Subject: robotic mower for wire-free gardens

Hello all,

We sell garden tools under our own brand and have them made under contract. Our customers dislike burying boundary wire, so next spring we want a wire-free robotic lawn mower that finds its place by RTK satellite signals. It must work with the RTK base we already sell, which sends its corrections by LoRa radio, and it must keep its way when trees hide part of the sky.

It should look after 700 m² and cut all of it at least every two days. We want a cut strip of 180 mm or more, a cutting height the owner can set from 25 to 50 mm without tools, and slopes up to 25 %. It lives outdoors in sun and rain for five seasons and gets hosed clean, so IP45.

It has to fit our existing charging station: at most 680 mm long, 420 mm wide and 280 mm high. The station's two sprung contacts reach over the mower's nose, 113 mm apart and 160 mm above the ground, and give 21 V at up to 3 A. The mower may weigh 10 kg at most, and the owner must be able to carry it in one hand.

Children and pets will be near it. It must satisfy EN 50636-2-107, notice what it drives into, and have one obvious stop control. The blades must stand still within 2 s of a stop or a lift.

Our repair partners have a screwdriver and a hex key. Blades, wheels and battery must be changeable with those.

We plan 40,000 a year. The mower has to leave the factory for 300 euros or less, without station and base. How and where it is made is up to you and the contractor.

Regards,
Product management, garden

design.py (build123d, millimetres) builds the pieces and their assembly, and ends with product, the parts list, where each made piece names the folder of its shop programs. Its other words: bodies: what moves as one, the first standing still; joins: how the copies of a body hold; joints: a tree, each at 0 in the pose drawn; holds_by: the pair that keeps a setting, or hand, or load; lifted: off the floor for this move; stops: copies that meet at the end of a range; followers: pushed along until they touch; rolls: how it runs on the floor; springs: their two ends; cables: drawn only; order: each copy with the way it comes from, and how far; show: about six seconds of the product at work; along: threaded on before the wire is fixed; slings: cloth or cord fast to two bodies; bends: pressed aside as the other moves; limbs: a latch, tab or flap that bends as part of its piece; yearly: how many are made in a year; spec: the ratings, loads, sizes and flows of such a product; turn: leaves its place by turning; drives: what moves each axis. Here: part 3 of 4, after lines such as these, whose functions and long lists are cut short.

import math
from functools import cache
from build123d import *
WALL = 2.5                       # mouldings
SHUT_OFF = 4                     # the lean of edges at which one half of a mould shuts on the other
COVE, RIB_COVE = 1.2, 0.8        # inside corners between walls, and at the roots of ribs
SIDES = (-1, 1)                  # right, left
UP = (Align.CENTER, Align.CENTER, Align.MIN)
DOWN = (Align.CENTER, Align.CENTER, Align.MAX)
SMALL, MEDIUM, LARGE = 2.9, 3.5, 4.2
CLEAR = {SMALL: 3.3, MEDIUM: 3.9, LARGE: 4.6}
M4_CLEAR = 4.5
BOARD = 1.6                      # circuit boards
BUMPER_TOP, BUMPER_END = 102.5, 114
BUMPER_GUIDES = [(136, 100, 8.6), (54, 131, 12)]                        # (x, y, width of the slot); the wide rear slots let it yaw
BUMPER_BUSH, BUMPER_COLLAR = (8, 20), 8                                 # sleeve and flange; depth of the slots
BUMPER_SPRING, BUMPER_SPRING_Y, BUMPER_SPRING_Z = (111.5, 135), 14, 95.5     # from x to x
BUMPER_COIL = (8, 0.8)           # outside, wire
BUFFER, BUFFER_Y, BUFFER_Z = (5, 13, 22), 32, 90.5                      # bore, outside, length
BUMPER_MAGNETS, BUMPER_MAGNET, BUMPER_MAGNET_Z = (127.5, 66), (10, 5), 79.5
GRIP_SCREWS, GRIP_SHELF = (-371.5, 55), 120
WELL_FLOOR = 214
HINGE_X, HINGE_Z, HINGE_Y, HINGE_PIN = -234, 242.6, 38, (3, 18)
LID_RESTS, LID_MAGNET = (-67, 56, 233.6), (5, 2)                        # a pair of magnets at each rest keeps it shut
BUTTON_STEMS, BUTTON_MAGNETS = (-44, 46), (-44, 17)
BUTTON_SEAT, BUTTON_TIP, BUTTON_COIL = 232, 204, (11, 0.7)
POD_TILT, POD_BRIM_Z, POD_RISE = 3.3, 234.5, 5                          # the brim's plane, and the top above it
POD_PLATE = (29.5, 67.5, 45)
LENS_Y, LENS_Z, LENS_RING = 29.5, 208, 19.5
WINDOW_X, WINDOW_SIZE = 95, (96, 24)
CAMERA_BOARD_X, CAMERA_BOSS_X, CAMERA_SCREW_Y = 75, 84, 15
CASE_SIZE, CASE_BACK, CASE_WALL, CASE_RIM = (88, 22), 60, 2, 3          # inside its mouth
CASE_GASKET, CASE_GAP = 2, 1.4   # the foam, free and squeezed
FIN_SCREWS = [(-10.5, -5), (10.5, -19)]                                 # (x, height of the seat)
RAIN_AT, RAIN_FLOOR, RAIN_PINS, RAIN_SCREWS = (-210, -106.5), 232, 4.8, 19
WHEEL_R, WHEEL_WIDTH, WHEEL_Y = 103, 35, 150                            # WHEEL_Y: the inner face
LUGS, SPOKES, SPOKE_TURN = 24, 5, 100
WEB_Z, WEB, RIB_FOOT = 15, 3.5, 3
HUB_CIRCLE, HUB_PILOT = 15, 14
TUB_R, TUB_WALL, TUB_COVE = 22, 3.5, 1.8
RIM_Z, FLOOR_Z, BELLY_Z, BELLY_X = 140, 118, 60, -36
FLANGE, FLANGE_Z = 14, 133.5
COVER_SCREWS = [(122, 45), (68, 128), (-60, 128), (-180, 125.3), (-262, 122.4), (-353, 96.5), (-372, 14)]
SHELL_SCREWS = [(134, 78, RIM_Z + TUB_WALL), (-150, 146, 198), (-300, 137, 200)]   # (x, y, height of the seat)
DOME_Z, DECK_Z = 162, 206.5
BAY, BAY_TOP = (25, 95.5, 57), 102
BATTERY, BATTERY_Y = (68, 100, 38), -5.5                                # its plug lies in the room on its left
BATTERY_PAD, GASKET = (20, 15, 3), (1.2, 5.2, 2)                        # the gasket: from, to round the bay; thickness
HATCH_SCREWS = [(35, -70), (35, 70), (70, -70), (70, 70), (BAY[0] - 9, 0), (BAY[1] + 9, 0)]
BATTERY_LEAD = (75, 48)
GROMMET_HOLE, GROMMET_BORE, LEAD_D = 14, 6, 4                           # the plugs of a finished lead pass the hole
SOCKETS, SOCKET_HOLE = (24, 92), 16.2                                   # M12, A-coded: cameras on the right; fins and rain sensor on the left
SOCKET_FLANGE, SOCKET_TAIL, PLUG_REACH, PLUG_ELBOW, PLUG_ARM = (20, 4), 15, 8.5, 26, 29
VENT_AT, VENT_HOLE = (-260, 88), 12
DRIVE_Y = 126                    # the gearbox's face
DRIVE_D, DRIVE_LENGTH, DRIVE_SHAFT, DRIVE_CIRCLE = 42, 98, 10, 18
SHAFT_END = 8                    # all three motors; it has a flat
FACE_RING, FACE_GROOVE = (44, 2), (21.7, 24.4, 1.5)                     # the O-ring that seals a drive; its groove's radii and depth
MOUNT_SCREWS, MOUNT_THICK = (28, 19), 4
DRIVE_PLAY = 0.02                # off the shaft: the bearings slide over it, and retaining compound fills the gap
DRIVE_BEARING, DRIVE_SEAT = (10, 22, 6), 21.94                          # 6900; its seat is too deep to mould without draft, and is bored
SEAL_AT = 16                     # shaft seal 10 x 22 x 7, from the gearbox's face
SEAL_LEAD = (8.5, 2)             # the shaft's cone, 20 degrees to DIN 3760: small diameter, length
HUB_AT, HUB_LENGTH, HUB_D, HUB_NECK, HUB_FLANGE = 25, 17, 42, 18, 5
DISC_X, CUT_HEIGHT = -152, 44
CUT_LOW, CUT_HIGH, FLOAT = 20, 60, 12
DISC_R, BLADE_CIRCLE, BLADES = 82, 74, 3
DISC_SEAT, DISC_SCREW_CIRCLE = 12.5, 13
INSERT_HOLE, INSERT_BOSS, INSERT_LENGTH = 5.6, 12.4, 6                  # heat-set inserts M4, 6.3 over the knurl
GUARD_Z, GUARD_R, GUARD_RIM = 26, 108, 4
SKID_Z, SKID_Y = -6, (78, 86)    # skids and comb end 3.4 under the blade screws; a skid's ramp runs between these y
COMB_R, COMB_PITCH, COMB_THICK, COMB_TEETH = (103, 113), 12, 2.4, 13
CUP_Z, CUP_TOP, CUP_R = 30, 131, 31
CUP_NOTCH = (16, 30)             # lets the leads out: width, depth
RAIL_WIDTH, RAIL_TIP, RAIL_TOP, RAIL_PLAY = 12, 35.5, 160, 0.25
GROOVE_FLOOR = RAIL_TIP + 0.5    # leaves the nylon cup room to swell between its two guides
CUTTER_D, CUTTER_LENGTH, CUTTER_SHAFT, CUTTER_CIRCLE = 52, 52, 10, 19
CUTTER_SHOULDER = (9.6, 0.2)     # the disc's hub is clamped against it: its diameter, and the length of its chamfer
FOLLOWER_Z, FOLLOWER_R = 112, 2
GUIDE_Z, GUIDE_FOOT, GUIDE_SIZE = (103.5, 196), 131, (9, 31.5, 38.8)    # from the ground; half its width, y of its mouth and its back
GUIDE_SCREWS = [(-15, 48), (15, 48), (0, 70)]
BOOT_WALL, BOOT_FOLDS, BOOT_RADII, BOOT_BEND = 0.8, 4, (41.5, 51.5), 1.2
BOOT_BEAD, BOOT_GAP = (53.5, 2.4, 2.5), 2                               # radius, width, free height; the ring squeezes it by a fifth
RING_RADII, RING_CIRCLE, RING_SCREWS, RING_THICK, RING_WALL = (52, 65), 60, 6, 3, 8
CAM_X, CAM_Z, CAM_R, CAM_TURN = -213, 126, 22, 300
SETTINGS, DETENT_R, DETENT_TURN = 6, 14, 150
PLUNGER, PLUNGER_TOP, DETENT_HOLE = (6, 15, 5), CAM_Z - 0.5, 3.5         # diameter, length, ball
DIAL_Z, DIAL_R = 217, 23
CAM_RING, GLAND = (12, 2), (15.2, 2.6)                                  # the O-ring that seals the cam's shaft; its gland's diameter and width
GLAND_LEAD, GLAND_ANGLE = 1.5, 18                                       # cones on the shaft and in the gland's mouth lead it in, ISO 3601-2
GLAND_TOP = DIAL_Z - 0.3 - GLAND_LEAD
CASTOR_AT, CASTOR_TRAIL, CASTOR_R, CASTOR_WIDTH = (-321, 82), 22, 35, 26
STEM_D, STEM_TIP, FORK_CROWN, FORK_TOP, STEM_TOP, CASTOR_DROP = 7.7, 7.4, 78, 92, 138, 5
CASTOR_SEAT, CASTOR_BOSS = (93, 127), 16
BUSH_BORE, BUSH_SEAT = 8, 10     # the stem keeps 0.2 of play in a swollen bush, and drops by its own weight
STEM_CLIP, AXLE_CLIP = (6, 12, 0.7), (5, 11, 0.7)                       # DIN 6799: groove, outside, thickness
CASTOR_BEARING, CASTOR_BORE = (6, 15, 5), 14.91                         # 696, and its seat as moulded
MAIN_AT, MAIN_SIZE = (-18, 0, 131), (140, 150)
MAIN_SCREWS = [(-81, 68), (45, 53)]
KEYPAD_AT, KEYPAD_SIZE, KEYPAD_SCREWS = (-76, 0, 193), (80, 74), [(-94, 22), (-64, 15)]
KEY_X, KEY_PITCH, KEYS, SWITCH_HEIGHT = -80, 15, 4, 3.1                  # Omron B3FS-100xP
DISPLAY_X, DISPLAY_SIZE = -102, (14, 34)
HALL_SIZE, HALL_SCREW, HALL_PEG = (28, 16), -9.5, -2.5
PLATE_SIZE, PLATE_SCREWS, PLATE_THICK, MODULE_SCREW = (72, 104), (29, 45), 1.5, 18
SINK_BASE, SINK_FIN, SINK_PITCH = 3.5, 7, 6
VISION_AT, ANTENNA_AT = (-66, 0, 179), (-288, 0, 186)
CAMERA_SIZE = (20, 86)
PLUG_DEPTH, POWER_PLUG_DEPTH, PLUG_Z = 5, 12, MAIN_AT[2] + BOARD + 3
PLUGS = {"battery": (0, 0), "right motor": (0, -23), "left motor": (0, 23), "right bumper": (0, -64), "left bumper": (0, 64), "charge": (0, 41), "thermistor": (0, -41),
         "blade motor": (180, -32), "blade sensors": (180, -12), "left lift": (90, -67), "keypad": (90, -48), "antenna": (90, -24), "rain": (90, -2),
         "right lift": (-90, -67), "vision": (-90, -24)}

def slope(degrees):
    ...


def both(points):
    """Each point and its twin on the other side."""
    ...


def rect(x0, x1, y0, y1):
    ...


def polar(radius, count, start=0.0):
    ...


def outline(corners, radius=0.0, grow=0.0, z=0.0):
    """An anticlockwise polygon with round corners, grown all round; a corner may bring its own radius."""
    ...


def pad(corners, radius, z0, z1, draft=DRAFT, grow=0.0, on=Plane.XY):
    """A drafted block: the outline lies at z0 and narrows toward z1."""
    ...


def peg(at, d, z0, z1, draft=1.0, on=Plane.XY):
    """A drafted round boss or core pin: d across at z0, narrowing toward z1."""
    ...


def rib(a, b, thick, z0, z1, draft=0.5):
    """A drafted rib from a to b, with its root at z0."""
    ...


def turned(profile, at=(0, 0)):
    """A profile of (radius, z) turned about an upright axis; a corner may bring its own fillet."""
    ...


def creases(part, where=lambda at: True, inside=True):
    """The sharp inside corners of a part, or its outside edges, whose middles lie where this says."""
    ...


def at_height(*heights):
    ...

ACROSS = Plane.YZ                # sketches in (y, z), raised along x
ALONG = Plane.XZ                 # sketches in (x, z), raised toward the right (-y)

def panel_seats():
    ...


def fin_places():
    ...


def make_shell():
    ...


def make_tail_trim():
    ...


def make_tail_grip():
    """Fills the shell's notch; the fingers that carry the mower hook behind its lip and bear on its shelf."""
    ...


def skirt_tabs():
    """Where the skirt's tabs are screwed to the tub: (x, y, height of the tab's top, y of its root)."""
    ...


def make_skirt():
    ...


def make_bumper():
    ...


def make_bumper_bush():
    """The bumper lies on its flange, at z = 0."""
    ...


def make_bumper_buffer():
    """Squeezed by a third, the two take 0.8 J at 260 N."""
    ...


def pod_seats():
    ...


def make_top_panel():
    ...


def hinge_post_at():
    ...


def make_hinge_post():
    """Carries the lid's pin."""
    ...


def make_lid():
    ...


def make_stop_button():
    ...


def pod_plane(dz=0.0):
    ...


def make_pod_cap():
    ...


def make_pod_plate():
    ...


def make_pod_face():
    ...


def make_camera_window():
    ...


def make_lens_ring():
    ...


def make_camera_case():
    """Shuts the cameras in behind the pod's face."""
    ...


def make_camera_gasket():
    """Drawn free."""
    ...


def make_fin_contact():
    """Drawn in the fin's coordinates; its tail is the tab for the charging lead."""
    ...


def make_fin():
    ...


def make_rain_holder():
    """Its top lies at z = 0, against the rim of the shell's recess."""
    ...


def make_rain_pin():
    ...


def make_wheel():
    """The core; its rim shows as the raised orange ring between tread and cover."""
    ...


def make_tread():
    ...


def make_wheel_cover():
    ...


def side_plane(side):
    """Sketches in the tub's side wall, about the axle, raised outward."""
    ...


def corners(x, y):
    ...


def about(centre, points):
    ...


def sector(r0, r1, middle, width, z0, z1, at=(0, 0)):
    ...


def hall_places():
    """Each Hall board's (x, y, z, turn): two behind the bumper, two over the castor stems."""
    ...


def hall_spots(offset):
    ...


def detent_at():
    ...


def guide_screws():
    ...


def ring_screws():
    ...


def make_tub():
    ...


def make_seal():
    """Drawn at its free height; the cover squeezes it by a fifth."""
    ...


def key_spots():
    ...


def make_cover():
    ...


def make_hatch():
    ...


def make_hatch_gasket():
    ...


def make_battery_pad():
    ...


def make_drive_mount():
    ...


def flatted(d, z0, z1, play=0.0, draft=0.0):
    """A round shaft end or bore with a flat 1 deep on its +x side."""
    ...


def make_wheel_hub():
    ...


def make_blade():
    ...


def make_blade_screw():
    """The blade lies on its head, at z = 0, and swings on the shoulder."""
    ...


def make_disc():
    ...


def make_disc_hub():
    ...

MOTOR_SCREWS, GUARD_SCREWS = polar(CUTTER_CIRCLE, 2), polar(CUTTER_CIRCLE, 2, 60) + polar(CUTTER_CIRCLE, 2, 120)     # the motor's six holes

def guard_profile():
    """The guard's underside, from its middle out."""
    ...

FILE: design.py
@cache
def make_guard():
    """Skids close it at the sides and combs at both ends. They meet a hump before the blades do, and the deck rides up on them."""
    z, waist, (inner, outer), (start, end) = GUARD_Z + WALL, guard_profile()[-1][1], COMB_R, SKID_Y
    rows = [COMB_PITCH * (k - (COMB_TEETH - 1) / 2) for k in range(COMB_TEETH)]
    with BuildPart() as comb:
        with BuildSketch(Plane.YZ):
            for y in rows:
                Polygon(*[(y + s * (COMB_THICK / 2 - lean), h) for s, lean, h in ((-1, 0.2, SKID_Z), (1, 0.2, SKID_Z), (1, 0, waist), (1, 0.15, 15), (-1, 0.15, 15), (-1, 0, waist))], align=None)
        extrude(amount=outer + 1, both=True)
        add(turned([(inner, SKID_Z), (inner + 2, SKID_Z), (outer - 0.1, 2), (outer, waist), (GUARD_R - 1, 12), (inner + 1, 14.5), (inner - 0.6, 14.5)]), mode=Mode.INTERSECT)
    with BuildPart() as guard:
        add(turned([*guard_profile(), (GUARD_R - WALL + 0.3, SKID_Z), (GUARD_R - 0.8, SKID_Z), (GUARD_R - 0.2, SKID_Z + 0.6), (GUARD_R, waist), (GUARD_R - 0.3, 12.5),
                    (GUARD_R - 4, 14 + WALL), (76.5, 14 + WALL), (48.5, z), (24, z), (23.9, CUP_Z), (10, CUP_Z)]))
        add(pad([(-end, SKID_Z - 1), (end, SKID_Z - 1), (start, GUARD_RIM), (-start, GUARD_RIM)], 0, -outer, outer, 0, on=ACROSS), mode=Mode.SUBTRACT)
        add([comb.part, *[rib(a, b, 1.6, 15.5, 20) for a, b in zip(polar(72, 12), polar(GUARD_R - 5, 12))]])
        with Locations(*GUARD_SCREWS):
            Cylinder(M4_CLEAR / 2, 40, align=UP, mode=Mode.SUBTRACT)
        add([peg(p, 8.6, GUARD_Z - 1, CUP_Z + 1) for p in MOTOR_SCREWS], mode=Mode.SUBTRACT)
    return guard.part


def rail(side, z0, z1, play=0.0, radius=0.0, root=CUP_R - 4, tip=RAIL_TIP):
    """A rail on the cup's flank, or with play its groove. Slides form both, so that they are parallel from end to end."""
    half = (RAIL_WIDTH + play) / 2
    bar = pad(rect(-half, half, z0, z1), radius, root, tip, 0.5, on=Plane((0, 0, 0), x_dir=(-side, 0, 0), z_dir=(0, side, 0)))
    return bar.fillet(RIB_COVE, creases(bar, lambda at: side * at.Y > tip - 0.01 and z0 + 1 < at.Z < z1 - 1, inside=False))


def cup_notch(grow=0.0):
    width, depth = CUP_NOTCH
    return pad(rect(CUP_R - 11, CUP_R + 5, -width / 2, width / 2), 0, CUP_TOP, CUP_TOP - depth - grow, SHUT_OFF, grow)


@cache
def make_motor_cup():
    reach, foot, flute = DISC_X - CAM_X - CAM_R + 3.5, CUP_Z + 1.5, RAIL_WIDTH / 2 - WALL
    with BuildPart() as cup:
        add(peg((0, 0), 2 * CUP_R, CUP_TOP, CUP_Z, 0.5))
        for s in SIDES:
            add(rail(s, foot, RAIL_TOP, radius=3).split(Plane((0, s * (CUP_R - WALL + 0.3), CUP_TOP), z_dir=(0, s, -slope(0.6))), Keep.TOP))
            add(pad(rect(-flute, flute, foot + WALL, RAIL_TOP - WALL), 1.5, -s * (RAIL_TIP + 1), -s * (CUP_R + 0.3), 1, on=ALONG), mode=Mode.SUBTRACT)
        fillet(creases(cup.part, lambda at: abs(abs(at.Y) - CUP_R - 0.3) < 0.01), COVE)
        fillet(creases(cup.part, lambda at: at.Z < CUP_TOP - 1), RIB_COVE)
        with BuildSketch(Plane.YZ.offset(2 - CUP_R)) as nose:        # rests on the cam
            Polygon((-FOLLOWER_R, FOLLOWER_Z), (FOLLOWER_R, FOLLOWER_Z), (FOLLOWER_R + 0.2, CUP_TOP), (-FOLLOWER_R - 0.2, CUP_TOP), align=None)
            fillet(nose.vertices().sort_by(Axis.Y)[:2], FOLLOWER_R - 0.05)
        extrude(amount=CUP_R - 2 - reach)
        add([peg((0, 0), 2 * (CUP_R - WALL), CUP_TOP, CUP_Z + 3, 0.5), peg((0, 0), 24.1, CUP_Z, CUP_Z + 4, 0), cup_notch()], mode=Mode.SUBTRACT)
        fillet(creases(cup.part, at_height(CUP_Z + 3)), RIB_COVE)       # the motor's O-ring lies in this corner
        with Locations(*GUARD_SCREWS, *MOTOR_SCREWS):
            Cylinder(M4_CLEAR / 2, 40, align=UP, mode=Mode.SUBTRACT)
    return cup.part


@cache
def make_cup_guide():
    """The left one of a like pair, drawn about the disc's axis. It reaches through the tub's floor into the boot, and its groove is greased."""
    (low, high), (half, mouth, back), z = GUIDE_Z, GUIDE_SIZE, GUIDE_FOOT
    (_, _), (x, y), (_, far) = GUIDE_SCREWS
    with BuildPart() as gussets:
        add([rib((s * 6.5, back - 2), (s * 6.5, far - 5), 2.6, z + 1, high - 6) for s in SIDES])
        add(pad([(back - 3, z), (far - 4, z), (back - 3, high - 6)], 0, -half, half, 0, on=ACROSS), mode=Mode.INTERSECT)
    with BuildPart() as guide:
        add([pad(rect(-half, half, mouth, back), 1, z + 1, end, 0.5) for end in (low, high)])
        add([pad([(-8, mouth + 2), (8, mouth + 2), (x + 6, y - 5), (x + 6, y + 4), (5, far + 6), (-5, far + 6), (-x - 6, y + 4), (-x - 6, y - 5)], 3, z, z + 3, 1), gussets.part])
        fillet(creases(guide.part, lambda at: at.Z > z + 2 and abs(at.X) < 6), COVE)
        add([rail(1, low - 1, high + 1, RAIL_PLAY, tip=GROOVE_FLOOR), pad(rect(-RAIL_WIDTH / 2, RAIL_WIDTH / 2, mouth - 3, GROOVE_FLOOR - 0.1), 0, high - 2, high + 1, -25),     # the groove and its lead-in
             *[peg(p, CLEAR[MEDIUM], z, z + 3, 0) for p in GUIDE_SCREWS]], mode=Mode.SUBTRACT)
    return guide.part


def boot_line(side=0):
    """The bellows' wall as fitted, from the guard up to the tub's floor, as (radius, z, bend): its middle, or its inner (-1) or outer (1) face."""
    z0, z1, last = CUT_HEIGHT + CUP_Z + 1, FLOOR_Z - 6, 2 * BOOT_FOLDS
    rise, half = (z1 - z0) / last, side * BOOT_WALL / 2
    shift = half * math.hypot(BOOT_RADII[1] - BOOT_RADII[0], rise) / rise
    return [(BOOT_RADII[k % 2] + shift, z0 + rise * k, BOOT_BEND + (half if k % 2 else -half) if 0 < k < last else 0) for k in range(last + 1)]


@cache
def make_boot():
    lip, (r, width, high), seat = CUT_HEIGHT + CUP_Z, BOOT_BEAD, FLOOR_Z - BOOT_GAP
    inner, outer = (boot_line(s) for s in SIDES)
    bead = [(r + width / 2, seat + 1.2), (r + width / 4, seat + high), (r - width / 4, seat + high), (r - width / 2, seat + 1.2)]
    with BuildPart() as boot:
        with BuildSketch(Plane.XZ):
            add(Face(outline([(24.6, lip - 1.7), (outer[0][0], lip - 1.7), *outer, (outer[0][0], seat), (r + width, seat), (r + width, seat + 1.2), *bead,
                              (inner[0][0], seat + 1.2), *inner[::-1], (inner[0][0], lip + 0.1), (24.6, lip + 0.1)])))
        revolve(axis=Axis.Z)
    return boot.part


@cache
def make_boot_ring():
    """The boot's flange lies on z = 0. The wall under the bead keeps the ring straight between its screws."""
    inner, outer = RING_RADII
    with BuildPart() as clamp:
        add(turned([(inner, 0), (inner + 0.2, -RING_WALL), (inner + WALL - 0.2, -RING_WALL), (inner + WALL, -RING_THICK), (outer - 0.1, -RING_THICK), (outer, 0)]))
        with PolarLocations(RING_CIRCLE, RING_SCREWS, 30):        # these stop on the tub, so that the bead is squeezed by a set amount
            Cylinder(MEDIUM, BOOT_GAP, align=UP)
            Cylinder(CLEAR[MEDIUM] / 2, 2 * RING_WALL, mode=Mode.SUBTRACT)
    return clamp.part


@cache
def make_height_cam():
    """A ramp round the rim lifts the motor cup, which is free to rise from it."""
    rise = (CUT_HIGH - CUT_LOW) / CAM_TURN
    start = CUT_LOW + FOLLOWER_Z - CAM_Z - 0.16
    turns = range(-12, CAM_TURN + 13, 12)
    rails = [Edge.make_spline([(r * math.cos(math.radians(a)), r * math.sin(math.radians(a)), start + rise * a) for a in turns], parameters=list(turns)) for r in (CAM_R - 5, CAM_R + 2)]
    neck, shoulder, tip, seal = DECK_Z - TUB_WALL - 7.2 - CAM_Z, DIAL_Z - CAM_Z, DIAL_Z + 7 - CAM_Z, CAM_RING[0] / 2
    with BuildPart() as ramp:
        add(Solid.extrude(Face.make_surface_from_curves(*rails), (0, 0, -60)))
        add(turned([(CAM_R - 3.4, 1), (CAM_R, 1), (CAM_R - 0.55, 55), (CAM_R - 2.85, 55)]), mode=Mode.INTERSECT)
        add(pad([(0, 0), *polar(30, 1, CAM_TURN + 11), *polar(30, 1, -11)], 0, 0, 56, -0.6), mode=Mode.SUBTRACT)
    with BuildPart() as cam:
        add(turned([(0, 0), (CAM_R + 0.5, 0), (CAM_R + 0.5, 0.9), (CAM_R + 0.4, 3), (7.9, 3), (7.2, neck), (6.2, neck),
                    (seal, shoulder - GLAND_LEAD, 2), (seal - GLAND_LEAD * slope(GLAND_ANGLE), shoulder, 0.2), (0, shoulder)]))
        add([ramp.part, flatted(10, shoulder, tip, 0, 0.6), sector(19.6, CAM_R + 0.3, 150, (360 - CAM_TURN) / 2, -3, 1)])
        add([turned([(0, -1), (4.75, -1), (4.75, 8), (3.8, neck - 3), (3.3, neck + 10), (0, neck + 10)]), peg((0, 0), 2.9, tip + 1, tip - 14, 0.6)], mode=Mode.SUBTRACT)
        with PolarLocations(DETENT_R, SETTINGS, DETENT_TURN):     # the detent's ball drops into these
            Cylinder(DETENT_HOLE / 2, 6, mode=Mode.SUBTRACT)
    return cam.part


@cache
def make_dial():
    inner, outer, nose = CAM_RING[0] / 2 + 0.15, GLAND[0] / 2 - 0.15, GLAND_TOP - DIAL_Z
    with BuildPart() as dial:
        add([peg((0, 0), 2 * DIAL_R - 2, 0, 15, 3), *[peg(p, 4, 0, 13, 3) for p in polar(DIAL_R - 2, 18)], rib((9, 0), (DIAL_R - 4, 0), 2, 14, 16)])
        fillet(creases(dial.part, lambda at: at.Z < 12), RIB_COVE)
        add(peg((0, 0), 2 * DIAL_R - 6.4, 0, 12.5, 3), mode=Mode.SUBTRACT)
        add(peg((0, 0), 15.6, 0, 13, -1))
        fillet(creases(dial.part, at_height(12.5)), COVE)
        add(turned([(inner, 0), (inner + 0.05, nose), (outer - 0.05, nose), (outer, 0)]))       # keeps the O-ring in its gland
        add([flatted(10, 0, 7, 0.15, 0.6), peg((0, 0), 9, 9.5, 16, -2), peg((0, 0), CLEAR[MEDIUM], 0, 12, 0)], mode=Mode.SUBTRACT)
    return dial.part


# ================================================================ castors
FORK_GAP = CASTOR_WIDTH / 2 + 2.3


@cache
def make_castor_fork():
    x, z, crown = -CASTOR_TRAIL, CASTOR_R, FORK_CROWN
    with BuildPart() as fork:
        with BuildSketch(Plane.XZ) as leg:
            Polygon((x - 9, z - 9), (x + 3.5, z - 9), (11, crown - 8), (12, crown), (x - 10.5, crown), align=None)
            fillet(leg.vertices().sort_by(Axis.Y)[:2], 7)
        extrude(amount=25, both=True)
        add(pad(rect(-60, 40, -FORK_GAP - 3.6, FORK_GAP + 3.6), 0, crown, 20, 0.5), mode=Mode.INTERSECT)
        add(pad(rect(-60, 40, -FORK_GAP - 0.1, FORK_GAP + 0.1), 0, 20, crown - 3.5, 0.5), mode=Mode.SUBTRACT)
        add([peg((0, 0), 15, crown - 1, FORK_TOP), *[rib(a, b, 2.4, crown - 1, FORK_TOP - 5) for a, b in (((-5, 0), (-20, 0)), ((0, -14), (0, 14)))]])
        Cylinder(STEM_D / 2, 100, align=UP, mode=Mode.SUBTRACT)     # moulded round the stem
        with Locations((x, 0, z)):
            Cylinder(3.03, 60, rotation=(90, 0, 0), mode=Mode.SUBTRACT)
    return fork.part


def grooved(profile, groove):
    """A headed pin with the groove for an E-clip, DIN 6799."""
    d, z0, z1 = groove
    with BuildPart() as pin:
        add(turned(profile))
        add(turned([(d / 2, z0), (d, z0), (d, z1), (d / 2, z1)]), mode=Mode.SUBTRACT)
    return pin.part


def stem_profile():
    r, seat, groove = STEM_D / 2, FORK_CROWN - 3.5, CASTOR_SEAT[1] + 1 + CASTOR_DROP
    tip = STEM_TIP / 2
    return ([(0, seat - 2.5), (5.6, seat - 2.5), (6, seat - 2), (6, seat), (r, seat), (r, groove - 1.5), (tip, groove - 1), (tip, STEM_TOP - 0.3), (tip - 0.3, STEM_TOP), (2.55, STEM_TOP),
             (2.55, STEM_TOP - 2), (0, STEM_TOP - 2)], (STEM_CLIP[0], groove, groove + STEM_CLIP[2] + 0.05))


@cache
def make_castor_stem():
    return grooved(*stem_profile())


@cache
def make_castor_wheel():
    (_, outer, width), half = CASTOR_BEARING, CASTOR_WIDTH / 2
    seat = CASTOR_BORE / 2
    side = [(outer / 2 - 1, half + 1 - width), (seat, half + 1 - width), (seat, half + 0.6), (seat + 0.4, half + 1), (outer / 2 + WALL, half + 1), (outer / 2 + WALL + 0.2, WALL / 2),
            (CASTOR_R - 3.3, WALL / 2), (CASTOR_R - 3.1, half), (CASTOR_R - 1.4, half)]
    with BuildPart() as wheel:
        with BuildSketch(Plane.XZ):
            with BuildLine():
                Polyline(*[(r, -z) for r, z in side][::-1], (outer / 2 - 1.2, 0), *side)
                ThreePointArc(side[-1], (CASTOR_R, 0), (side[-1][0], -half))
            make_face()
        revolve(axis=Axis.Z)
        add([rib(a, b, 1.8, 0, s * (half - 3)) for a, b in zip(polar(outer / 2 + 2, 6), polar(CASTOR_R - 2.5, 6)) for s in SIDES])
        fillet(creases(wheel.part, lambda at: abs(at.Z) < half - 5 and math.hypot(at.X, at.Y) > outer / 2 + 1), 1)
    return wheel.part


def axle_profile():
    r, half = CASTOR_BEARING[0] / 2 - 0.025, FORK_GAP + 3.4
    return [(0, -half - 2), (4.1, -half - 2), (4.5, -half - 1.6), (4.5, -half), (r, -half), (r, half + 2.5), (r - 0.5, half + 3), (0, half + 3)], (AXLE_CLIP[0], half, half + AXLE_CLIP[2] + 0.05)


@cache
def make_castor_axle():
    return grooved(*axle_profile())


# ================================================================ boards and their carriers
def bare_board(size, holes):
    with BuildPart() as board:
        with BuildSketch():
            RectangleRounded(*size, 2)
            for x, y, d in holes:
                with Locations((x, y)):
                    Circle(d / 2, mode=Mode.SUBTRACT)
        extrude(amount=BOARD)
    return board.part


MAIN_HOLES = [(x - MAIN_AT[0], y, 3.2) for x, y in both(MAIN_SCREWS)]
KEYPAD_HOLES = [(x - KEYPAD_AT[0], y, 3.2) for x, y in both(KEYPAD_SCREWS)]

CAMERA_HOLES = both([(0, CAMERA_SCREW_Y, 3.2)])
HALL_HOLES = [(HALL_SCREW, 0, 3.2), (HALL_PEG, 0, 2.2)]


def make_main_board():
    return bare_board(MAIN_SIZE, MAIN_HOLES)


def make_keypad_board():
    return bare_board(KEYPAD_SIZE, KEYPAD_HOLES)


def make_camera_board():
    return bare_board(CAMERA_SIZE, CAMERA_HOLES)


def make_hall_board():
    return bare_board(HALL_SIZE, HALL_HOLES)


@cache
def make_camera_bar():
    """Keeps the two lenses in line; z runs forward from the camera board."""
    high = CAMERA_BOSS_X - CAMERA_BOARD_X - BOARD
    with BuildPart() as bar:
        add([pad(rect(-10, 10, -LENS_Y - 10, LENS_Y + 10), 8, high - 2.5, high, 2), *[peg(p, 6.4, high - 2, 0, 2) for p in both([(0, CAMERA_SCREW_Y)])],
             *[peg(p, 18.6, high - 1, high + 5, 2) for p in both([(0, LENS_Y)])]])
        add([*[peg(p, 14.1, high - 3, high + 6, -2) for p in both([(0, LENS_Y)])], *[peg(p, CLEAR[SMALL], -1, high + 1, -2) for p in both([(0, CAMERA_SCREW_Y)])],
             peg((0, 0), 8, high - 3, high + 1, -2)], mode=Mode.SUBTRACT)
    return bar.part


@cache
def make_heat_sink():
    """Carries the vision module, and gives its heat to the air in the chassis."""
    length, width = PLATE_SIZE
    rows = [SINK_PITCH * k for k in range(-6, 7) if abs(SINK_PITCH * k) != MODULE_SCREW]
    with BuildPart() as sink:
        add(pad(rect(-length / 2, length / 2, -width / 2, width / 2), 6, 0, SINK_BASE, 2))
        add([rib((2 - length / 2, y), (length / 2 - 2, y), 2.6, 1, SINK_BASE + SINK_FIN, 2) for y in rows])
        add([peg(p, 3.4, 0, SINK_BASE, -2) for p in (*corners(*PLATE_SCREWS), *corners(MODULE_SCREW, MODULE_SCREW))], mode=Mode.SUBTRACT)
    return sink.part


@cache
def make_ground_plate():
    """The satellite antenna's ground plane."""
    with BuildPart() as plate:
        with BuildSketch():
            RectangleRounded(*PLATE_SIZE, 6)
            with Locations(*corners(*PLATE_SCREWS), *corners(MODULE_SCREW, MODULE_SCREW)):
                Circle(1.7, mode=Mode.SUBTRACT)
        extrude(amount=PLATE_THICK)
    return plate.part


@cache
def make_keymat():
    """Drawn free, with z = 0 on the keypad board. The cover squeezes it by 0.6: the bead by 15 %, and the wall so far that the keys stand 0.4 over their switches."""
    foot, half = KEYPAD_AT[2] + BOARD, KEY_PITCH * KEYS / 2 + 2
    high, rim, spots = DECK_Z - TUB_WALL - foot - 0.9, rect(-9.5, 9.5, -half, half), [(0, y) for _, y in key_spots()]
    with BuildPart() as mat:
        add(pad(rim, 4, 0, high + 1.5, 1))
        add([pad(rim, 4, 0, high - 0.9, 1, -2.4), pad(rim, 4, high + 1.5, high, 10, -0.9)], mode=Mode.SUBTRACT)
        add([*[peg(p, 10, high - 0.5, WELL_FLOOR + 1 - foot, 2) for p in spots], *[peg(p, 4, SWITCH_HEIGHT + 0.85, high, -2) for p in spots]])
    return mat.part


@cache
def make_display_window():
    w, h = DISPLAY_SIZE
    with BuildPart() as window:
        with BuildSketch():
            RectangleRounded(w + 7, h + 7, 6)
        extrude(amount=1.2)
        with BuildSketch():
            RectangleRounded(w - 0.4, h - 0.4, 2.8)
        extrude(amount=-2.6)
    return window.part


# ================================================================ springs, drawn as tubes of their fitted length
def make_button_spring():
    outside, wire = BUTTON_COIL
    return tube(outside - 2 * wire, outside, 0, BUTTON_SEAT - WELL_FLOOR - WALL)


def make_bumper_spring():
    outside, wire = BUMPER_COIL
    return tube(outside - 2 * wire, outside, 0, BUMPER_SPRING[1] - BUMPER_SPRING[0])


# ================================================================ bought parts, to their sizes
def pan_screw(d, length, head, high, point):
    with BuildPart() as screw:
        add(turned([(0, -length), (point[0], -length), (d / 2, point[1] - length), (d / 2, 0), (head / 2, 0), (head / 2, 0.55 * high), (0.33 * head, high), (0, high)]))
        with BuildSketch(Plane.XY.offset(high)):
            Rectangle(0.9 * d, 0.22 * d)
            Rectangle(0.22 * d, 0.9 * d)
        extrude(amount=-0.6 * high, mode=Mode.SUBTRACT)
    return screw.part


@cache
def tapping_screw(d, length):
    return pan_screw(d, length, round(1.9 * d, 1), 0.83 * d, (0.1 * d, 0.8 * d))


@cache
def machine_screw(d, length):
    """ISO 7045."""
    return pan_screw(d, length, {3: 5.6, 4: 8}[d], {3: 2.4, 4: 3.1}[d], (0.39 * d, 0.12 * d))


@cache
def cap_screw(length):
    """ISO 4762, M4."""
    with BuildPart() as screw:
        add(turned([(0, -length), (1.55, -length), (2, 0.5 - length), (2, 0), (3.5, 0), (3.5, 3.6), (3.1, 4), (0, 4)]))
        with BuildSketch(Plane.XY.offset(4)):
            RegularPolygon(1.5, 6, major_radius=False)
        extrude(amount=-2, mode=Mode.SUBTRACT)
    return screw.part


@cache
def tube(bore, outside, z0, z1):
    with BuildPart() as part:
        with BuildSketch(Plane.XY.offset(z0)):
            Circle(outside / 2)
            if bore:
                Circle(bore / 2, mode=Mode.SUBTRACT)
        extrude(amount=z1 - z0)
    return part.part


@cache
def o_ring(bore, cord):
    with BuildPart() as part:
        Torus((bore + cord) / 2, cord / 2)
    return part.part


@cache
def e_clip(groove, outside, thick):
    with BuildPart() as clip:
        with BuildSketch():
            Circle(outside / 2)
            Circle(groove / 2, mode=Mode.SUBTRACT)
            Rectangle(outside, 0.84 * groove, align=(Align.MIN, Align.CENTER), mode=Mode.SUBTRACT)
        extrude(amount=thick)
    return clip.part


@cache
def lathed(*profile):
    with BuildPart() as part:
        add(turned(profile))
    return part.part


def make_gearmotor():
    r = DRIVE_D / 2
    with BuildPart() as case:
        add(turned([(0, -DRIVE_LENGTH), (r - 4, -DRIVE_LENGTH), (r - 2, 2 - DRIVE_LENGTH), (r - 2, -88), (r - 0.5, -88), (r - 0.5, -46), (r, -46), (r, 0), (10.95, 0), (10.95, 2), (9.3, 2), (9.3, 0),
                    (DRIVE_SHAFT / 2 + 0.03, 0), (DRIVE_SHAFT / 2 + 0.03, -12), (0, -12)]))
        with PolarLocations(DRIVE_CIRCLE, 4, 45):
            Cylinder(2, 8, align=DOWN, mode=Mode.SUBTRACT)
    return case.part


def shaft_end(d, root, shoulder, tip, cone):
    """A motor's shaft, flatted from the shoulder to its tip, which is tapped M4. On a wheel's shaft a long cone leads bearings and seal over the shoulder."""
    small, length = cone
    with BuildPart() as shaft:
        add([turned([(0, root), (d / 2, root), (d / 2, shoulder + math.copysign(length, root - tip)), (small / 2, shoulder), (0, shoulder)]), flatted(SHAFT_END, shoulder, tip)])
        chamfer(shaft.edges().group_by(Axis.Z)[-1 if tip > root else 0], 0.4)
        add(peg((0, 0), 4, tip, tip + math.copysign(10, root - tip), 0), mode=Mode.SUBTRACT)
    return shaft.part


def make_blade_motor():
    z, r, bore = CUP_Z + 3, CUTTER_D / 2, CUTTER_SHAFT / 2 + 0.03
    with BuildPart() as case:
        add(turned([(bore, z - 2.5), (12, z - 2.5), (12, z), (r - 0.4, z), (r, z + 0.4), (r, z + CUTTER_LENGTH - 2), (r - 2, z + CUTTER_LENGTH), (0, z + CUTTER_LENGTH), (0, z + 40), (bore, z + 40)]))
        with Locations((0, 0, z)), Locations(*GUARD_SCREWS, *MOTOR_SCREWS):
            Cylinder(2, 7, align=UP, mode=Mode.SUBTRACT)
    return case.part


@cache
def block(length, width, high, corner, tapped=0):
    """A cased unit; with a depth it has four M3 holes in its underside."""
    with BuildPart() as unit:
        with BuildSketch():
            RectangleRounded(length, width, corner)
        extrude(amount=high)
        chamfer(unit.edges().group_by(Axis.Z)[-1], 0.6)
        if tapped:
            with Locations(*corners(MODULE_SCREW, MODULE_SCREW)):
                Cylinder(1.5, tapped, align=UP, mode=Mode.SUBTRACT)
    return unit.part


def make_camera_module():
    """An image sensor in an M12 x 0.5 holder, with its lens."""
    with BuildPart() as camera:
        Box(16, 16, 3.5, align=UP)
        add(turned([(0, 1), (7, 1), (7, 17.6), (5.5, 18), (4.5, 17), (3, 17.6), (0, 18)]))
    return camera.part


def make_shaft_seal():
    """DIN 3760 AS, 10 x 22 x 7; the air side is up."""
    return lathed((6.5, 7), (10.6, 7), (11, 6.3), (11, 0.7), (10.6, 0), (9.4, 0), (9.4, 5), (7.2, 5), (7.6, 2.4), (7.1, 0.4), (6.6, 0.4), (5, 2), (6.4, 5), (6.4, 5.8), (5, 6.3), (5, 6.7))


def make_grommet():
    """It comes on its lead. Its lower flange lies under z = 0."""
    r, bore = GROMMET_HOLE / 2, GROMMET_BORE / 2
    return lathed((bore, -2), (r - 0.6, -2), (r + 0.8, -0.4), (r + 0.8, 0), (r, 0), (r, TUB_WALL), (r + 2, TUB_WALL), (r + 2, TUB_WALL + 1.4), (r, TUB_WALL + 2), (bore, TUB_WALL + 2))


def make_socket():
    """M12 x 1 to IEC 61076-2-101, M16 x 1.5 in the panel. Its flange, with the sealing ring in it, stands on z = 0; the contacts are left out"""
    flange, high = SOCKET_FLANGE
    floor = high - PLUG_REACH - 0.5
    return lathed((0, -SOCKET_TAIL), (7.5, -SOCKET_TAIL), (8, 0.5 - SOCKET_TAIL), (8, 0), (flange / 2, 0), (flange / 2, high - 0.4), (flange / 2 - 0.4, high), (6, high), (6, floor),
                  (4.2, floor), (4.2, high - 0.5), (0, high - 0.5))


def make_socket_nut():
    with BuildPart() as nut:
        with BuildSketch():
            RegularPolygon(19 / 2, 6, major_radius=False)
            Circle(8, mode=Mode.SUBTRACT)
        extrude(amount=-3)
    return nut.part


def make_shell_plug():
    """Moulded onto its lead, which leaves along -x. Its threaded ring, which begins at z = 0, is drawn as one with it"""
    with BuildPart() as plug:
        add(turned([(4.35, 0), (5.6, 0), (6, 0.4), (6, PLUG_REACH), (7.5, PLUG_REACH), (7.5, 17), (6.5, 17), (6.5, PLUG_ELBOW + 5.5), (5.5, PLUG_ELBOW + 6.5), (0, PLUG_ELBOW + 6.5),
                    (0, PLUG_REACH + 0.5), (4.35, PLUG_REACH + 0.5)]))
        add(peg((0, PLUG_ELBOW), 11.6, 0, -PLUG_ARM, 3, ACROSS))
    return plug.part


def make_vent():
    r = VENT_HOLE / 2
    return lathed((r - 1.2, -3), (r - 0.4, -3), (r + 0.4, -0.5), (r + 0.4, 0), (r, 0), (r, TUB_WALL + 1.2), (r + 2.5, TUB_WALL + 1.2), (r + 2.5, TUB_WALL + 4), (r + 1.5, TUB_WALL + 5), (0, TUB_WALL + 5),
                  (0, TUB_WALL + 3), (r - 1.2, TUB_WALL + 3))


def bush(bore, outside, length, flange, thick):
    """The flange stands on z = 0."""
    r, end = bore / 2 + 0.02, thick - length
    return lathed((r, thick), (flange / 2, thick), (flange / 2, 0), (outside / 2, 0), (outside / 2, end + 0.5), (outside / 2 - 0.2, end), (r, end))


def make_detent_body():
    r, length, ball = PLUNGER[0] / 2, PLUNGER[1], PLUNGER[2] / 2
    return lathed((0, -length), (r - 0.3, -length), (r, 0.5 - length), (r, 0), (ball - 0.15, 0), (ball - 0.15, -0.15), (ball + 0.02, -0.5), (ball + 0.02, 1 - length), (0, 1 - length))


def make_detent_ball():
    with BuildPart() as ball:
        Sphere(PLUNGER[2] / 2)
    return ball.part


def make_stem_cap():
    """Shuts a castor's bore off from the chassis. Its mouth lies at z = 0, and is stretched over the boss by 3 %."""
    r = CASTOR_BOSS / 2 - 0.25
    return lathed((r, 0), (r + 1.3, 0), (r + 1.3, 17.6), (r + 0.3, 18.6), (0, 18.6), (0, 17.5), (r, 17.5))


def make_hinge_pin():
    r, half = HINGE_PIN[0] / 2, HINGE_PIN[1] / 2
    return lathed((0, -half), (r - 0.3, -half), (r, 0.4 - half), (r, half - 0.4), (r - 0.3, half), (0, half))


# ================================================================ where the pieces go
OVER = Rot(180, 0, 0)            # a screw that is driven from below
DECK_AT = Pos(DISC_X, 0, CUT_HEIGHT)
CAM_SET = (CUT_HEIGHT - CUT_LOW) * CAM_TURN / (CUT_HIGH - CUT_LOW)
CAM_TURNED = Rot(0, 0, -CAM_SET)
FORWARD = Rot(0, 90, 0)          # a piece's z along the mower's x
PIVOTS = polar(BLADE_CIRCLE, BLADES)
RAIN_LEADS = [(RAIN_AT[0] + s * RAIN_PINS, RAIN_AT[1], RAIN_FLOOR) for s in SIDES]
SHAFT_TIP = HUB_AT + HUB_LENGTH - 0.5
DETENT_Z = CAM_Z - math.sqrt(PLUNGER[2] ** 2 - DETENT_HOLE ** 2) / 2
BATTERY_AT = ((BAY[0] + BAY[1]) / 2, BATTERY_Y)
MODULE_HEIGHT = 14


def raised(points, z):
    return [Pos(p[0], p[1], z) for p in points]


def seated(points, dz=0.0):
    return [Pos(p[0], p[1], p[2] + dz) for p in points]


if __name__ == "__main__":
    drives = [side_plane(s).offset(DRIVE_Y).location for s in SIDES]
    wheels = [side_plane(s).offset(WHEEL_Y).location for s in SIDES]
    castors = raised(both([CASTOR_AT]), 0)
    axles = [at * Pos(-CASTOR_TRAIL, 0, CASTOR_R) * Rot(-90, 0, 0) for at in castors]
    races = [at * turn * Pos(0, 0, CASTOR_WIDTH / 2 + 1 - CASTOR_BEARING[2]) for at in axles for turn in (Rot(), OVER)]
    blades = [DECK_AT * Rot(0, 0, 360 * k / BLADES) * Pos(BLADE_CIRCLE, 0, 0) for k in range(BLADES)]
    camera = Pos(CAMERA_BOARD_X, 0, LENS_Z) * FORWARD
    sockets, bushes = raised(both([SOCKETS]), DOME_Z), raised(both(BUMPER_GUIDES), BUMPER_TOP - BUMPER_COLLAR - 0.2)
    small, medium, large = tapping_screw(SMALL, 9.5), tapping_screw(MEDIUM, 13), tapping_screw(LARGE, 13)
    bore, outer, width = DRIVE_BEARING
    assembly = Compound(children=[
        Pos() * make_tub(),  # Tub
        Pos(0, 0, FLANGE_Z + TUB_WALL) * make_seal(),  # Seal
        Pos() * make_cover(),  # Cover
        *[at * medium for at in raised(both(COVER_SCREWS), RIM_Z + TUB_WALL)],  # Cover screw
        *[at * make_grommet() for at in (Pos(*BATTERY_LEAD, BAY_TOP), Pos(CASE_BACK + CASE_WALL, 0, LENS_Z) * Rot(0, -90, 0))],  # Grommet
        sockets[0] * make_socket(),  # Camera socket
        sockets[1] * make_socket(),  # Charge socket
        *[at * Pos(0, 0, -TUB_WALL) * make_socket_nut() for at in sockets],  # Socket nut
        sockets[0] * Pos(0, 0, SOCKET_FLANGE[1] - PLUG_REACH) * make_shell_plug(),  # Camera plug
        sockets[1] * Pos(0, 0, SOCKET_FLANGE[1] - PLUG_REACH) * make_shell_plug(),  # Charge plug
        Pos(*VENT_AT, DOME_Z - TUB_WALL) * make_vent(),  # Vent
        Pos(*VENT_AT, DOME_Z + 0.6) * o_ring(12, 1.5),  # Vent O-ring
        Pos(*BATTERY_AT, BELLY_Z + 2) * block(*BATTERY, 5),  # Battery
        *[at * make_battery_pad() for at in raised(about(BATTERY_AT, both([(0, 32)])), BAY_TOP - BATTERY_PAD[2])],  # Battery pad
        Pos(0, 0, BELLY_Z - 1.4) * make_hatch_gasket(),  # Hatch gasket
        Pos() * make_hatch(),  # Hatch
        *[at * OVER * medium for at in raised(HATCH_SCREWS, BELLY_Z - TUB_WALL)],  # Hatch screw

        *[at * make_drive_mount() for at in drives],  # Drive mount
        *[at * make_gearmotor() for at in drives],  # Gearmotor
        *[at * shaft_end(DRIVE_SHAFT - DRIVE_PLAY, -10, HUB_AT, SHAFT_TIP, SEAL_LEAD) for at in drives],  # Drive shaft
        *[at * Pos(0, 0, z) * tube(14.2, outer, 0, width) for at in drives for z in (2, 2 + width)],  # Drive bearing outer
        *[at * Pos(0, 0, z) * tube(bore, 13.8, 0, width) for at in drives for z in (2, 2 + width)],  # Drive bearing inner
        *[at * Pos(0, 0, SEAL_AT) * make_shaft_seal() for at in drives],  # Shaft seal
        *[at * Pos(0, 0, FACE_GROOVE[2] / 2) * o_ring(*FACE_RING) for at in drives],  # Drive O-ring
        *[at * spot * tube(4.1, 7, 0, 1) for at in drives for spot in raised(polar(DRIVE_CIRCLE, 4, 45), MOUNT_THICK)],  # Bonded seal
        *[at * spot * cap_screw(10) for at in drives for spot in raised(polar(DRIVE_CIRCLE, 4, 45), MOUNT_THICK + 1)],  # Gearmotor screw
        *[at * spot * medium for at in drives for spot in raised(corners(*MOUNT_SCREWS), MOUNT_THICK)],  # Mount screw
        *[at * Pos(0, 0, HUB_AT) * make_wheel_hub() for at in drives],  # Wheel hub
        *[at * Pos(0, 0, HUB_AT + HUB_LENGTH) * tube(4.3, 12, 0, 1) for at in drives],  # Hub washer
        *[at * Pos(0, 0, HUB_AT + HUB_LENGTH + 1) * machine_screw(4, 8) for at in drives],  # Hub screw
        *[at * make_wheel() for at in wheels],  # Wheel
        *[at * make_tread() for at in wheels],  # Tread
        *[at * spot * machine_screw(4, 8) for at in wheels for spot in raised(polar(HUB_CIRCLE, 3, 90), WEB_Z + WEB)],  # Wheel screw
        *[at * Rot(0, 0, SPOKE_TURN) * make_wheel_cover() for at in wheels],  # Wheel cover

        *[Pos(DISC_X, 0, 0) * Rot(0, 0, turn) * make_cup_guide() for turn in (180, 0)],  # Cup guide
        *[at * medium for at in raised(guide_screws(), GUIDE_FOOT + 3)],  # Guide screw
        Pos(DISC_X, 0, 0) * make_boot(),  # Boot
        Pos(DISC_X, 0, FLOOR_Z - BOOT_GAP) * make_boot_ring(),  # Boot ring
        *[at * OVER * medium for at in raised(ring_screws(), FLOOR_Z - BOOT_GAP - RING_THICK)],  # Ring screw
        DECK_AT * make_motor_cup(),  # Motor cup
        DECK_AT * Pos(0, 0, CUP_Z + 4) * o_ring(CUTTER_D, 2),  # Motor O-ring
        DECK_AT * make_blade_motor(),  # Blade motor
        DECK_AT * shaft_end(CUTTER_SHAFT, CUP_Z + 41, GUARD_Z - 2, DISC_SEAT - 2, CUTTER_SHOULDER),  # Blade shaft
        *[DECK_AT * at * OVER * machine_screw(4, 8) for at in raised(MOTOR_SCREWS, CUP_Z)],  # Motor screw
        DECK_AT * make_guard(),  # Guard
        *[DECK_AT * at * OVER * machine_screw(4, 12) for at in raised(GUARD_SCREWS, GUARD_Z)],  # Guard screw
        DECK_AT * make_disc_hub(),  # Disc hub
        DECK_AT * Pos(0, 0, DISC_SEAT - WALL - 1) * tube(4.3, 12, 0, 1),  # Disc hub washer
        DECK_AT * Pos(0, 0, DISC_SEAT - WALL - 1) * OVER * machine_screw(4, 8),  # Disc hub screw
        DECK_AT * make_disc(),  # Disc
        *[DECK_AT * at * OVER * machine_screw(4, 8) for at in raised(polar(DISC_SCREW_CIRCLE, 3, 90), DISC_SEAT - WALL)],  # Disc screw
        *[at * Pos(0, 0, 1) * OVER * tube(4, INSERT_HOLE + 0.08, -INSERT_LENGTH, 0) for at in blades],  # Insert
        *[at * make_blade() for at in blades],  # Blade
        *[at * make_blade_screw() for at in blades],  # Blade screw
        Pos(CAM_X, 0, CAM_Z) * CAM_TURNED * make_height_cam(),  # Height cam
        Pos(CAM_X, 0, GLAND_TOP - GLAND[1] + 0.6 * CAM_RING[1]) * o_ring(*CAM_RING),  # Cam O-ring
        Pos(CAM_X, 0, DIAL_Z) * CAM_TURNED * make_dial(),  # Dial
        Pos(CAM_X, 0, DIAL_Z + 9.5) * medium,  # Dial screw
        Pos(*detent_at(), PLUNGER_TOP) * make_detent_body(),  # Detent body
        Pos(*detent_at(), DETENT_Z) * make_detent_ball(),  # Detent ball

        *[at * spot * bush(BUSH_BORE, BUSH_SEAT + 0.05, 10, 15, 1) for at in castors for spot in (Pos(0, 0, CASTOR_SEAT[0]) * OVER, Pos(0, 0, CASTOR_SEAT[1]))],  # Bush
        *[at * make_castor_fork() for at in castors],  # Castor fork
        *[at * make_castor_stem() for at in castors],  # Castor stem
        *[at * Pos(0, 0, CASTOR_SEAT[1] + 1 + CASTOR_DROP) * e_clip(*STEM_CLIP) for at in castors],  # Stem clip
        *[at * Pos(0, 0, STEM_TOP - 2) * tube(0, 5, 0, 2) for at in castors],  # Lift magnet
        *[at * Pos(0, 0, FLOOR_Z + TUB_WALL) * make_stem_cap() for at in castors],  # Stem cap
        *[at * make_castor_wheel() for at in axles],  # Castor wheel
        *[at * tube(9.3, CASTOR_BEARING[1], 0, CASTOR_BEARING[2]) for at in races],  # Castor bearing outer
        *[at * tube(CASTOR_BEARING[0], 8.9, 0, CASTOR_BEARING[2]) for at in races],  # Castor bearing inner
        *[at * Pos(0, 0, CASTOR_BEARING[2]) * tube(6.1, 8, 0, 1) for at in races],  # Castor shim
        *[at * make_castor_axle() for at in axles],  # Castor axle
        *[at * Pos(0, 0, FORK_GAP + 3.42) * e_clip(*AXLE_CLIP) for at in axles],  # Axle clip

        Pos(*MAIN_AT) * make_main_board(),  # Main board
        *[at * small for at in raised(both(MAIN_SCREWS), MAIN_AT[2] + BOARD)],  # Main board screw
        *[Pos(x, y, z) * Rot(0, 0, turn) * make_hall_board() for x, y, z, turn in hall_places()],  # Hall board
        *[at * small for at in seated(hall_spots(HALL_SCREW), BOARD)],  # Hall screw
        Pos(*KEYPAD_AT) * make_keypad_board(),  # Keypad board
        *[at * OVER * small for at in raised(both(KEYPAD_SCREWS), KEYPAD_AT[2])],  # Keypad screw
        Pos(KEY_X, 0, KEYPAD_AT[2] + BOARD) * make_keymat(),  # Keymat
        Pos(DISPLAY_X, 0, DECK_Z) * make_display_window(),  # Display window
        Pos(*VISION_AT) * make_heat_sink(),  # Heat sink
        Pos(*ANTENNA_AT) * make_ground_plate(),  # Ground plate
        *[at * OVER * small for plate in (VISION_AT, ANTENNA_AT) for at in raised(about(plate, corners(*PLATE_SCREWS)), plate[2])],  # Plate screw
        Pos(*VISION_AT) * OVER * block(60, 60, MODULE_HEIGHT, 3, 6),  # Vision module
        *[Pos(*VISION_AT) * at * machine_screw(3, 8) for at in raised(corners(MODULE_SCREW, MODULE_SCREW), SINK_BASE)],  # Vision screw
        Pos(*ANTENNA_AT) * Pos(0, 0, PLATE_THICK) * block(56, 56, MODULE_HEIGHT, 12, 6),  # Antenna
        *[Pos(*ANTENNA_AT) * at * OVER * machine_screw(3, 6) for at in raised(corners(MODULE_SCREW, MODULE_SCREW), 0)],  # Antenna screw

        Pos() * make_shell(),  # Shell
        *[at * OVER * large for at in seated(both(SHELL_SCREWS), -TUB_WALL)],  # Shell screw
        Pos() * make_tail_trim(),  # Tail trim
        Pos() * make_tail_grip(),  # Tail grip
        *[at * OVER * tapping_screw(LARGE, 16) for at in raised(both([GRIP_SCREWS]), GRIP_SHELF - 0.06)],  # Grip screw
        Pos() * make_skirt(),  # Skirt
        *[at * OVER * medium for at in seated(both(skirt_tabs()), -WALL)],  # Skirt screw
        Pos() * make_bumper(),  # Bumper
        *[at * make_bumper_bush() for at in bushes],  # Bumper bush
        *[at * Pos(0, 0, -WALL) * OVER * tapping_screw(MEDIUM, 19) for at in bushes],  # Bumper screw
        *[at * FORWARD * make_bumper_buffer() for at in raised(both([(BUMPER_SPRING[0], BUFFER_Y)]), BUFFER_Z)],  # Bumper buffer
        *[at * FORWARD * make_bumper_spring() for at in raised(both([(BUMPER_SPRING[0], BUMPER_SPRING_Y)]), BUMPER_SPRING_Z)],  # Bumper spring
        *[at * tube(0, BUMPER_MAGNET[0], 0, BUMPER_MAGNET[1]) for at in raised(both([BUMPER_MAGNETS]), BUMPER_MAGNET_Z)],  # Bumper magnet
        *[at * make_fin() for at in fin_places()],  # Fin
        *[at * make_fin_contact() for at in fin_places()],  # Fin contact
        *[at * Pos(x, 0, z - WALL) * OVER * small for at in fin_places() for x, z in FIN_SCREWS],  # Fin screw
        Pos(*RAIN_AT, RAIN_FLOOR) * make_rain_holder(),  # Rain holder
        *[at * make_rain_pin() for at in seated(RAIN_LEADS)],  # Rain pin
        *[Pos(RAIN_AT[0] + s * RAIN_SCREWS, RAIN_AT[1], RAIN_FLOOR - 6) * OVER * small for s in SIDES],  # Rain screw

        Pos() * make_top_panel(),  # Top panel
        *[at * OVER * medium for at in seated(panel_seats(), -WALL)],  # Panel screw
        *[at * tube(0, LID_MAGNET[0], 0, LID_MAGNET[1]) for at in seated(both([LID_RESTS]), -LID_MAGNET[1] - 0.2)],  # Rest magnet
        Pos() * make_lid(),  # Lid
        *[at * tube(0, LID_MAGNET[0], 0, LID_MAGNET[1]) for at in seated(both([LID_RESTS]))],  # Lid magnet
        *[at * make_hinge_post() for at in raised(both([hinge_post_at()]), WELL_FLOOR + WALL)],  # Hinge post
        *[at * Rot(90, 0, 0) * make_hinge_pin() for at in raised(both([(HINGE_X, HINGE_Y)]), HINGE_Z)],  # Hinge pin
        *[at * OVER * small for at in raised(both([hinge_post_at()]), WELL_FLOOR)],  # Hinge screw
        Pos() * make_stop_button(),  # Stop button
        *[at * make_button_spring() for at in raised(both([BUTTON_MAGNETS]), WELL_FLOOR + WALL)],  # Button spring
        *[at * tube(0, 5, 0, 3) for at in raised(both([BUTTON_MAGNETS]), BUTTON_TIP)],  # Button magnet
        *[at * tube(4.3, 9, 0, 0.8) for at in raised(both([BUTTON_STEMS]), WELL_FLOOR + WALL - 0.8)],  # Button washer
        *[at * OVER * medium for at in raised(both([BUTTON_STEMS]), WELL_FLOOR + WALL - 0.8)],  # Button screw
        Pos() * make_pod_cap(),  # Pod cap
        *[at * OVER * medium for at in seated(pod_seats(), -WALL)],  # Pod screw
        pod_plane().location * Pos((POD_PLATE[0] + POD_PLATE[1]) / 2, 0, POD_RISE - 0.4) * make_pod_plate(),  # Pod plate
        Pos() * make_pod_face(),  # Pod face
        ACROSS.location * Pos(0, LENS_Z, WINDOW_X) * make_camera_window(),  # Camera window
        *[at * FORWARD * make_lens_ring() for at in raised(both([(WINDOW_X + 1.1, LENS_Y)]), LENS_Z)],  # Lens ring
        camera * make_camera_board(),  # Camera board
        *[camera * at * make_camera_module() for at in raised(both([(0, LENS_Y)]), BOARD)],  # Camera
        camera * Pos(0, 0, BOARD) * make_camera_bar(),  # Camera bar
        Pos() * make_camera_case(),  # Camera case
        ACROSS.location * Pos(0, LENS_Z, WINDOW_X - WALL - CASE_GAP) * make_camera_gasket(),  # Camera gasket
        *[camera * at * OVER * tube(3.2, 7, 0, 0.5) for at in raised(both([(0, CAMERA_SCREW_Y)]), -CASE_WALL)],  # Sealing washer
        *[camera * at * OVER * tapping_screw(SMALL, 19) for at in raised(both([(0, CAMERA_SCREW_Y)]), -CASE_WALL - 0.5)],  # Camera screw
    ])


# ================================================================ the product
def made(material, finish, **more):
    return {"material": material, "finish": finish, **more}


def unit(name, material, finish, grams, **more):
    return {"bought": name, "material": material, "finish": finish, "grams": grams, **more}


def tapped(d, pitch, points, z0, z1, male=False):
    return [{"male": male, "d": d, "pitch": pitch, "from": [x, y, z0], "to": [x, y, z1]} for x, y in points]


def copies(name, last, first=1):
    return [f"{name}-{k}" for k in range(first, last + 1)]


def share(name, each, k):
    """The copies that belong to the k-th of several like units."""
    return copies(name, each * k, each * (k - 1) + 1)


def put(what, way=None, travel=20, **more):
    step = {"put": [what] if isinstance(what, str) else what, **more}
    return {**step, "from": list(way), "travel": travel} if way else step


def group(name, way, travel, *steps):
    """What is built aside and then goes in as one."""
    return [{"group": name, "steps": list(steps)}, put("@" + name, way, travel)]


def lead(d, colour, *through, on_deck=0):
    """A cable through these pairs of a point and the way that it runs there; the first few may ride with the deck."""
    return {"d": d, "finish": colour + " rubber",
            "through": [["deck" if k < on_deck else "chassis", [round(v, 1) for v in at], [round(v, 2) for v in Vector(*way).normalized()]] for k, (at, way) in enumerate(through)]}


def plug(name):
    """Where a lead ends in its plug on the main board, and the way into it."""
    facing, along = PLUGS[name]
    dx, dy = round(math.cos(math.radians(facing))), round(math.sin(math.radians(facing)))
    depth = POWER_PLUG_DEPTH if name in ("charge", "blade motor") else PLUG_DEPTH
    at = (MAIN_AT[0] + dx * (MAIN_SIZE[0] / 2 - depth), along) if dx else (along, dy * (MAIN_SIZE[1] / 2 - depth))
    return (*at, PLUG_Z), (-dx, -dy, 0)


def service_loop(side):
    """From a plug on the cover back along the deck, up, and forward again: with it the shell lifts 150 before its leads are unplugged."""
    x, y, z = SOCKETS[0] - PLUG_ARM, SOCKETS[1], DOME_Z + SOCKET_FLANGE[1] - PLUG_REACH + PLUG_ELBOW
    return [((x, side * y, z), BEHIND), ((-65, side * (y + 6), 168), BEHIND), ((-85, side * y, 187), (0, -side * 0.4, 1)), ((-65, side * 82, 205), AHEAD), ((-30, side * 80, 203), AHEAD)]


ABOVE, BELOW, AHEAD, BEHIND, LEFT, RIGHT = (0, 0, 1), (0, 0, -1), (1, 0, 0), (-1, 0, 0), (0, 1, 0), (0, -1, 0)
PAIR = [(1, -1, "right"), (2, 1, "left")]               # copy number, side, name
SOCKET_END = DOME_Z - SOCKET_TAIL
BRANCH = ((4, 44, 190), (0, -1, -0.4))                  # where the charge lead parts into those of the fins and the rain sensor
FORK = ((82, 24, 133), (0, -1, 0.2))                    # where the pack's lead parts into its power cores and those of its thermistor
SILVER, BLACK, MATT, ORANGE = "#bcbfc4 paint", "#17181a plastic", "#26282b plastic", "#f26a1b plastic"
GEARMOTOR = "brushless planetary gear motor 42 mm, 18 V 22 W, 100:1, 43 rpm, 2.5 N m, with Hall sensors"
BLADE_MOTOR = "sealed brushless motor 52 mm, 18 V 60 W, 2800 rpm, 0.2 N m, with Hall sensors"
DETENT = "smooth ball plunger without collar 6 x 15, ball 5, stroke 1.6, stainless, 18 to 28 N"
SOCKET_THREADS = [*tapped(16, 1.5, [(0, 0)], -SOCKET_TAIL, 0, True), *tapped(12, 1, [(0, 0)], SOCKET_FLANGE[1] - PLUG_REACH - 0.5, SOCKET_FLANGE[1])]
PLUG_THREADS = tapped(12, 1, [(0, 0)], 0, PLUG_REACH, True)
WASHER = unit("large or penny washer ISO7093 M4, 12 x 1, zinc steel", "mild steel", "zinc steel", 0.77)

MADE = {
    "Tub": made("PP-GF30", MATT), "Cover": made("PP-GF30", MATT), "Seal": made("silicone", "#d9d9d2 rubber"),
    "Hatch": made("PP-GF30", MATT), "Hatch gasket": made("foam", "black foam"), "Battery pad": made("foam", "black foam"),
    "Drive mount": made("PBT-GF30", BLACK), "Wheel hub": made("sintered steel", "zinc steel", threads=tapped(4, 0.7, polar(HUB_CIRCLE, 3, 90), 14, 9)),
    "Wheel": made("PP-GF30", ORANGE), "Tread": made("TPE", "black rubber"), "Wheel cover": made("ASA", "#222428 plastic"),
    "Cup guide": made("acetal (POM)", "white plastic"), "Boot": made("rubber EPDM", "black rubber"), "Boot ring": made("PA6-GF30", BLACK), "Motor cup": made("PA6-GF30", BLACK),
    "Guard": made("PP-GF30", MATT), "Disc": made("PA6-GF30", BLACK), "Disc hub": made("aluminium A380", "aluminium", threads=tapped(4, 0.7, polar(DISC_SCREW_CIRCLE, 3, 90), DISC_SEAT, DISC_SEAT + 6)),
    "Blade": made("stainless steel 420", "stainless steel"), "Blade screw": made("bolt steel 23MnB4", "zinc steel", threads=tapped(4, 0.7, [(0, 0)], 2, 7, True)),
    "Height cam": made("acetal (POM)", "white plastic"), "Dial": made("ASA", ORANGE),
    "Castor fork": made("PA6-GF30", BLACK), "Castor stem": made("cold-heading steel C10C", "zinc steel"), "Castor wheel": made("acetal (POM)", MATT), "Castor axle": made("cold-heading steel C10C", "zinc steel"),
    "Main board": made("FR4", "green"), "Hall board": made("FR4", "green"), "Keypad board": made("FR4", "green"), "Camera board": made("FR4", "black"),
    "Keymat": made("silicone", "dark grey rubber"), "Display window": made("PP", "clear"),
    "Heat sink": made("aluminium A380", "aluminium"), "Ground plate": made("galvanised steel DX51D", "zinc steel"),
    "Shell": made("ASA", SILVER), "Tail trim": made("ASA", "#33363b plastic"), "Tail grip": made("ASA", "#33363b plastic"), "Skirt": made("ASA", MATT),
    "Bumper": made("ASA", MATT), "Bumper spring": made("stainless steel 304", "stainless steel"), "Bumper bush": made("acetal (POM)", BLACK),
    "Bumper buffer": made("rubber EPDM", "black rubber"),
    "Fin": made("ASA", BLACK), "Fin contact": made("brass C260", "nickel"), "Rain holder": made("ASA", BLACK), "Rain pin": made("stainless steel 304", "stainless steel"),
    "Top panel": made("ASA", "#202226 plastic"), "Lid": made("PC", "#0c0d0f plastic"), "Hinge post": made("acetal (POM)", BLACK),
    "Stop button": made("ASA", "#d4141e plastic"), "Button spring": made("stainless steel 304", "stainless steel"),
    "Pod cap": made("ASA", SILVER), "Pod plate": made("PC", "#0c0d0f plastic"), "Pod face": made("ASA", BLACK), "Camera window": made("PC", "clear"),
    "Lens ring": made("aluminium 6061-T6", "aluminium"), "Camera bar": made("aluminium A380", "aluminium"), "Camera case": made("ASA", BLACK), "Camera gasket": made("foam", "black foam")}
